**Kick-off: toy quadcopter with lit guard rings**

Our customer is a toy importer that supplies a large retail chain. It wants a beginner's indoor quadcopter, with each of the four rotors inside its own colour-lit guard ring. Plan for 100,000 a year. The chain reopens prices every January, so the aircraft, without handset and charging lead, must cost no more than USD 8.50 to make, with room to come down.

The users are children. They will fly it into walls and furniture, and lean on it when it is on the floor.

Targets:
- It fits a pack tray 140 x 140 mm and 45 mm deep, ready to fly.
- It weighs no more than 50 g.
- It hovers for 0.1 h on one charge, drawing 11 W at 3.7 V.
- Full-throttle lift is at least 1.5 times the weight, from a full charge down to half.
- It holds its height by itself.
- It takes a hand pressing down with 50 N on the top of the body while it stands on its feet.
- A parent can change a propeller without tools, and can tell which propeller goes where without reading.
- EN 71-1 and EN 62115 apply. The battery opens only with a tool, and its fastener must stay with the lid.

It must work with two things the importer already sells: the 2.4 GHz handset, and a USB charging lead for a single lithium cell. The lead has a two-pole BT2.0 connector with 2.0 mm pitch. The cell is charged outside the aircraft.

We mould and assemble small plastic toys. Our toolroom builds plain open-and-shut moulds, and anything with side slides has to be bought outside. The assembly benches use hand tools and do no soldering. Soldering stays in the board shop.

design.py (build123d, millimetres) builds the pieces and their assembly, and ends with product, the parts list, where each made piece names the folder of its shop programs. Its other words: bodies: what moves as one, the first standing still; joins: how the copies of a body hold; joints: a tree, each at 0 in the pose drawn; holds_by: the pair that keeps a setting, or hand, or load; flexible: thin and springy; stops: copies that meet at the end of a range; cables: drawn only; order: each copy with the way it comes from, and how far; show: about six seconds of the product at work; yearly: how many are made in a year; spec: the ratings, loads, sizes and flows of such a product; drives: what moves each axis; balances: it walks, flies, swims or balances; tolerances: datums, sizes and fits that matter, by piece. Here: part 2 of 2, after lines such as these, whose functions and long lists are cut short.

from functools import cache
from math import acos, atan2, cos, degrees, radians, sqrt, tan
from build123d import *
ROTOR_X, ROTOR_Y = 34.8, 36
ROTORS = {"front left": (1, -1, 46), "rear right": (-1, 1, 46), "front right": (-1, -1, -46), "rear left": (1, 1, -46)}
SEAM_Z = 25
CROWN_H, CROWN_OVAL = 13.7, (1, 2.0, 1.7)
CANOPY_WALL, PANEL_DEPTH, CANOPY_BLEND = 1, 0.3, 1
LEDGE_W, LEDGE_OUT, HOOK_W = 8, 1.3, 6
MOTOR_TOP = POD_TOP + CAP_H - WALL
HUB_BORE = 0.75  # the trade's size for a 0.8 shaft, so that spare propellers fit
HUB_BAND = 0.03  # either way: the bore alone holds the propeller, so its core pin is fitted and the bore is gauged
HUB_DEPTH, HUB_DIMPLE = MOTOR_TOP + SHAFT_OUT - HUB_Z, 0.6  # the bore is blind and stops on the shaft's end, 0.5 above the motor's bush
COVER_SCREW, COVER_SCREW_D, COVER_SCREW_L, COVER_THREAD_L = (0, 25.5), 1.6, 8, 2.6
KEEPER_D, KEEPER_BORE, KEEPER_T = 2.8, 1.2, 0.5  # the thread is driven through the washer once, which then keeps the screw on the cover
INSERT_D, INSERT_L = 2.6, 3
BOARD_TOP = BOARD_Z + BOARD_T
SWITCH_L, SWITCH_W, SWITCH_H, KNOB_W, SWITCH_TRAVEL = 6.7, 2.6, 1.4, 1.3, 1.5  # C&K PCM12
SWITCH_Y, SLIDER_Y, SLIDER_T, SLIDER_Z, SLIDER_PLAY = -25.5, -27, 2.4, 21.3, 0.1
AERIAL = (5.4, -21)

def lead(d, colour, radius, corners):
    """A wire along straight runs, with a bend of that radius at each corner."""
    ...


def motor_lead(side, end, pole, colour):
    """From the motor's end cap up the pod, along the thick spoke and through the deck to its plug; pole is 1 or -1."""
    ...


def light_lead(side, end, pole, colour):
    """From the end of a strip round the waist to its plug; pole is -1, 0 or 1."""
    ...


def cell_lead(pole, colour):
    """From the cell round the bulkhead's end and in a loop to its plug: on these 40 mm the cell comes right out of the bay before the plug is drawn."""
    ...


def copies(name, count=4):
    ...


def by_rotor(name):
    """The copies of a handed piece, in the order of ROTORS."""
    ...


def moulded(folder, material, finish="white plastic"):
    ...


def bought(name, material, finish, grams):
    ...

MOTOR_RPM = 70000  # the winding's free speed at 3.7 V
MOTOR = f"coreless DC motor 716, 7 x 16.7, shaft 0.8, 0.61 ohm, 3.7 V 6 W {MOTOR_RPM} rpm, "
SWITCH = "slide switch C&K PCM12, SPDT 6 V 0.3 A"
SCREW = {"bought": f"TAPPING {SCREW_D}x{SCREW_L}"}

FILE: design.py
UP, DOWN = [0, 0, 1], [0, 0, -1]
MOTOR_SPEED = MOTOR_RPM * 6  # degrees a second
SLIDER_AT = [-SWITCH_TRAVEL / 2, SLIDER_Y, SLIDER_Z]


def spin(turns):
    """All four rotors, each the way in which it lifts."""
    return {name: 360 * turns for name in ROTORS}


product = {
    "name": "Toy quadcopter with lit guard rings",
    "yearly": 100000,
    "pieces": {
        "Lower frame": moulded("lower_frame", "PP"),
        "Upper shell": moulded("upper_shell", "PP"),
        "Motor cap": moulded("motor_cap", "PP"),
        "Foot": moulded("foot", "silicone", "white silicone"),
        "Propeller CW": moulded("propeller_cw", "PA6"),
        "Propeller CCW": moulded("propeller_ccw", "PA6"),
        "Battery cover": moulded("battery_cover", "ABS"),
        "Power slider": moulded("power_slider", "ABS"),
        "Flight board": {"folder": "flight_board", "material": "FR4", "finish": "green plastic"},
        "Barometer foam": {"folder": "barometer_foam", "material": "foam", "finish": "black foam"},
        "Cell pad": {"folder": "cell_pad", "material": "foam", "finish": "black foam"},
        "Motor CW": bought(MOTOR + "clockwise", "steel", "blackened steel", 2.55),
        "Rotor CW": bought(MOTOR + "clockwise", "steel", "steel", 0.45),
        "Motor CCW": bought(MOTOR + "anticlockwise", "steel", "blackened steel", 2.55),
        "Rotor CCW": bought(MOTOR + "anticlockwise", "steel", "steel", 0.45),
        "Light strip": bought("flexible addressable RGB LED strip 2.7 mm, 10 LEDs, 3.7 V 0.3 W", "polyimide", "white plastic", 0.25),
        "Cell": bought("lithium polymer pouch cell 702530, 3.7 V 350 mAh 25C, with 10 A protection board and thermistor", "lithium polymer", "aluminium", 9.7),
        "Motor socket": bought("socket Molex PicoBlade 53048-0210, 2 poles, 2.5 A", "PA6", "ivory plastic", 0.08),
        "Motor plug": bought("plug Molex PicoBlade 51021-0200, 2 poles, 2.5 A", "PA6", "ivory plastic", 0.04),
        "Light socket": bought("socket Molex PicoBlade 53048-0310, 3 poles", "PA6", "ivory plastic", 0.1),
        "Light plug": bought("plug Molex PicoBlade 51021-0300, 3 poles", "PA6", "ivory plastic", 0.05),
        "Battery socket": bought("battery socket BT2.0, upright board mount, 2 poles, 9 A", "PA6", "ivory plastic", 0.2),
        "Battery plug": bought("battery plug BT2.0, angled leads, 2 poles, 9 A", "PA6", "ivory plastic", 0.15),
        "Switch": bought(SWITCH, "steel", "steel", 0.08),
        "Switch knob": bought(SWITCH, "PA6", "black plastic", 0.01),
        "Shell screw": SCREW,
        "Board screw": SCREW,
        "Cover screw": {**bought(f"captive pan head screw M{COVER_SCREW_D}x{COVER_SCREW_L}, waisted, cross recess", "steel", "zinc steel", 0.15),
                        "threads": [{"male": True, "d": COVER_SCREW_D, "pitch": 0.35, "from": [0, 0, COVER_THREAD_L - COVER_SCREW_L], "to": [0, 0, -COVER_SCREW_L]}]},
        "Retaining washer": {**bought(f"nylon retaining washer for M{COVER_SCREW_D}, {KEEPER_BORE} x {KEEPER_D} x {KEEPER_T}", "PA6", "white plastic", 0.003), "flexible": True},
        "Cover insert": {"bought": f"INSERT M{COVER_SCREW_D}x{INSERT_L}"},
    },
    "bodies": {
        "airframe": ["Lower frame-1"],
        **{f"{name} rotor": [rotor, prop] for name, rotor, prop in zip(ROTORS, by_rotor("Rotor"), by_rotor("Propeller"))},
        "slider": ["Power slider-1", "Switch knob-1"],
    },
    "joins": [
        *[[prop, rotor, "press"] for prop, rotor in zip(by_rotor("Propeller"), by_rotor("Rotor"))],
        # The pod's straight ribs centre the motor and take its torque; the cap, the foot's head and the shoulder hold it lengthwise
        *[[motor, "Lower frame-1", "press"] for motor in by_rotor("Motor")],
        *[[piece, "Lower frame-1", "snap"] for piece in copies("Motor cap") + copies("Foot")],
        *[[piece, "Flight board-1", "solder"] for piece in copies("Motor socket") + copies("Light socket") + ["Switch-1", "Battery socket-1"]],
        # Plugs hold by their contacts and friction locks
        *[[plug, plug.replace("plug", "socket"), "press"] for plug in copies("Motor plug") + copies("Light plug") + ["Battery plug-1"]],
        ["Cell pad-1", "Battery cover-1", "glue"],
        ["Cover insert-1", "Lower frame-1", "press"],  # pressed in hot
    ],
    "joints": [
        *[{"name": name, "type": "hinge", "on": "airframe", "moves": f"{name} rotor", "at": [side * ROTOR_X, end * ROTOR_Y, MOTOR_TOP], "axis": [0, 0, side * end]}
          for name, (side, end, _) in ROTORS.items()],
        {"name": "power", "type": "slide", "on": "airframe", "moves": "slider", "at": SLIDER_AT, "axis": [1, 0, 0], "range": [0, SWITCH_TRAVEL],
         "holds_by": ["Switch knob-1", "Switch-1"]},
    ],
    "stops": [{"joint": "power", "at": at, "between": ["Power slider-1", "Lower frame-1"]} for at in (0, SWITCH_TRAVEL)],
    "drives": [{"joint": name, "by": [motor, rotor], "rated": 0.0007, "peak": 0.002, "speed": MOTOR_SPEED, "brake": False}
               for name, motor, rotor in zip(ROTORS, by_rotor("Motor"), by_rotor("Rotor"))],
    "balances": True,
    "tolerances": {name: {"features": [{"at": [0, 0, HUB_DEPTH / 2], "d": HUB_BORE, "size": [-HUB_BAND, HUB_BAND]}]} for name in ("Propeller CW", "Propeller CCW")},
    # Rails: VBAT, 3.7 V from the cell, 3.0 A in a hover and 8.4 A at full throttle, by two leads and the plug to the socket J1.
    #   The cell is taken out and charged on the USB lead that holds the charger.
    #   VM, the same behind the main transistor Q5, which the slide switch SW1 works: off, it cuts motors, lights and logic.
    #   +2V5, 60 mA from the regulator U5: controller U1, gyro U2, barometer U3, radio U4.
    # Motors: VM and the low-side transistors Q1 to Q4 (5 A), by two leads to J2 to J5. At full throttle on a full cell, which sags
    #   to 3.15 V, each takes 2.05 A at 35800 rpm and lifts 21 g; on a half-spent one it lifts 18.5 g: over 1.5 times the weight in all.
    #   The controller reads each motor's current on a shunt of its own (R14 to R17), holds its mean under the plug's 2.5 A and the cell's whole current to 8.5 A,
    #   and cuts all four when one stands still under throttle (pulses of over 2.5 A) for 0.3 s.
    # Light strips: VM, ground and one open-drain data line each, pulled up to VM, 80 mA, halved in flight, by three leads to J6 to J9.
    # The sensors sit on the board; the aerial is 31 mm of wire. There are no brakes, encoders or fans.
    "cables": [
        *[motor_lead(side, end, pole, colour) for side, end, _ in ROTORS.values()
          for pole, colour in zip((1, -1), ("red", "blue") if side * end < 0 else ("black", "white"))],
        *[light_lead(side, end, pole, colour) for side, end, _ in ROTORS.values() for pole, colour in ((side * end, "red"), (0, "green"), (-side * end, "black"))],
        *[cell_lead(pole, colour) for pole, colour in ((1, "red"), (-1, "black"))],
        lead(0.6, "grey", 3, [(*AERIAL, BOARD_TOP), (*AERIAL, 31.5), (AERIAL[0] / 2, AERIAL[1] + 27, 34.5)]),
    ],
    "order": [
        {"put": ["Lower frame-1"]},
        {"put": ["Cover insert-1"], "from": UP, "travel": 15},
        # A motor comes with its plug on. The plug drops ahead of it through the pod's open floor and goes up through the hatch; the leads are pressed into their way from below
        *[{"put": [motor, rotor], "from": UP, "travel": 30} for motor, rotor in zip(by_rotor("Motor"), by_rotor("Rotor"))],
        {"put": copies("Motor cap"), "from": UP, "travel": 20},
        {"put": copies("Foot"), "from": DOWN, "travel": 10},
        {"put": copies("Light strip"), "from": UP, "travel": 15},
        {"put": ["Power slider-1", "Barometer foam-1"], "from": UP, "travel": 20},
        {"group": "board", "steps": [
            {"put": ["Flight board-1"]},
            {"put": ["Switch-1", "Switch knob-1"], "from": DOWN, "travel": 10},
            {"put": ["Battery socket-1"], "from": DOWN, "travel": 10},
            {"put": copies("Motor socket") + copies("Light socket"), "from": UP, "travel": 10},
        ]},
        {"put": ["@board"], "from": UP, "travel": 25},
        {"put": copies("Board screw", 2), "from": UP, "travel": 15},
        *[{"put": [motor_plug, light_plug], "path": [[side * 4, 0, 0], [0, 0, 15]]}
          for motor_plug, light_plug, (side, _, _) in zip(copies("Motor plug"), copies("Light plug"), ROTORS.values())],
        {"put": ["Upper shell-1"], "from": UP, "travel": 25},
        {"put": copies("Shell screw", 10), "from": DOWN, "travel": 30},
        {"put": by_rotor("Propeller"), "from": UP, "travel": 20},
        {"put": ["Battery plug-1"], "from": DOWN, "travel": 15},
        {"put": ["Cell-1", "Retaining washer-1"], "from": DOWN, "travel": 25},
        {"group": "cover", "steps": [{"put": ["Battery cover-1"]}, {"put": ["Cell pad-1"], "from": UP, "travel": 10}]},
        {"put": ["@cover"], "path": [[0, LEDGE_OUT, 0], [0, 0, -20]]},
        {"put": ["Cover screw-1"], "from": DOWN, "travel": 20},
    ],
    "show": [
        {"move": {"power": SWITCH_TRAVEL}, "seconds": 0.5},
        {"light": True, "seconds": 0.5},
        {"move": spin(1), "seconds": 1.5},
        {"move": spin(10), "seconds": 3, "steady": True},
        {"move": spin(11), "seconds": 1},
    ],
    "spec": {
        "size": [125, 125, None],
        "grams": 47.5,
        "volts": 3.7,
        "watts": 11,  # in a hover
        "run_hours": 0.1,
        "loads": [{"on": "Upper shell-1", "newtons": 50, "way": DOWN, "at": [0, 0, SEAM_Z + CROWN_H - PANEL_DEPTH]}],
    },
}
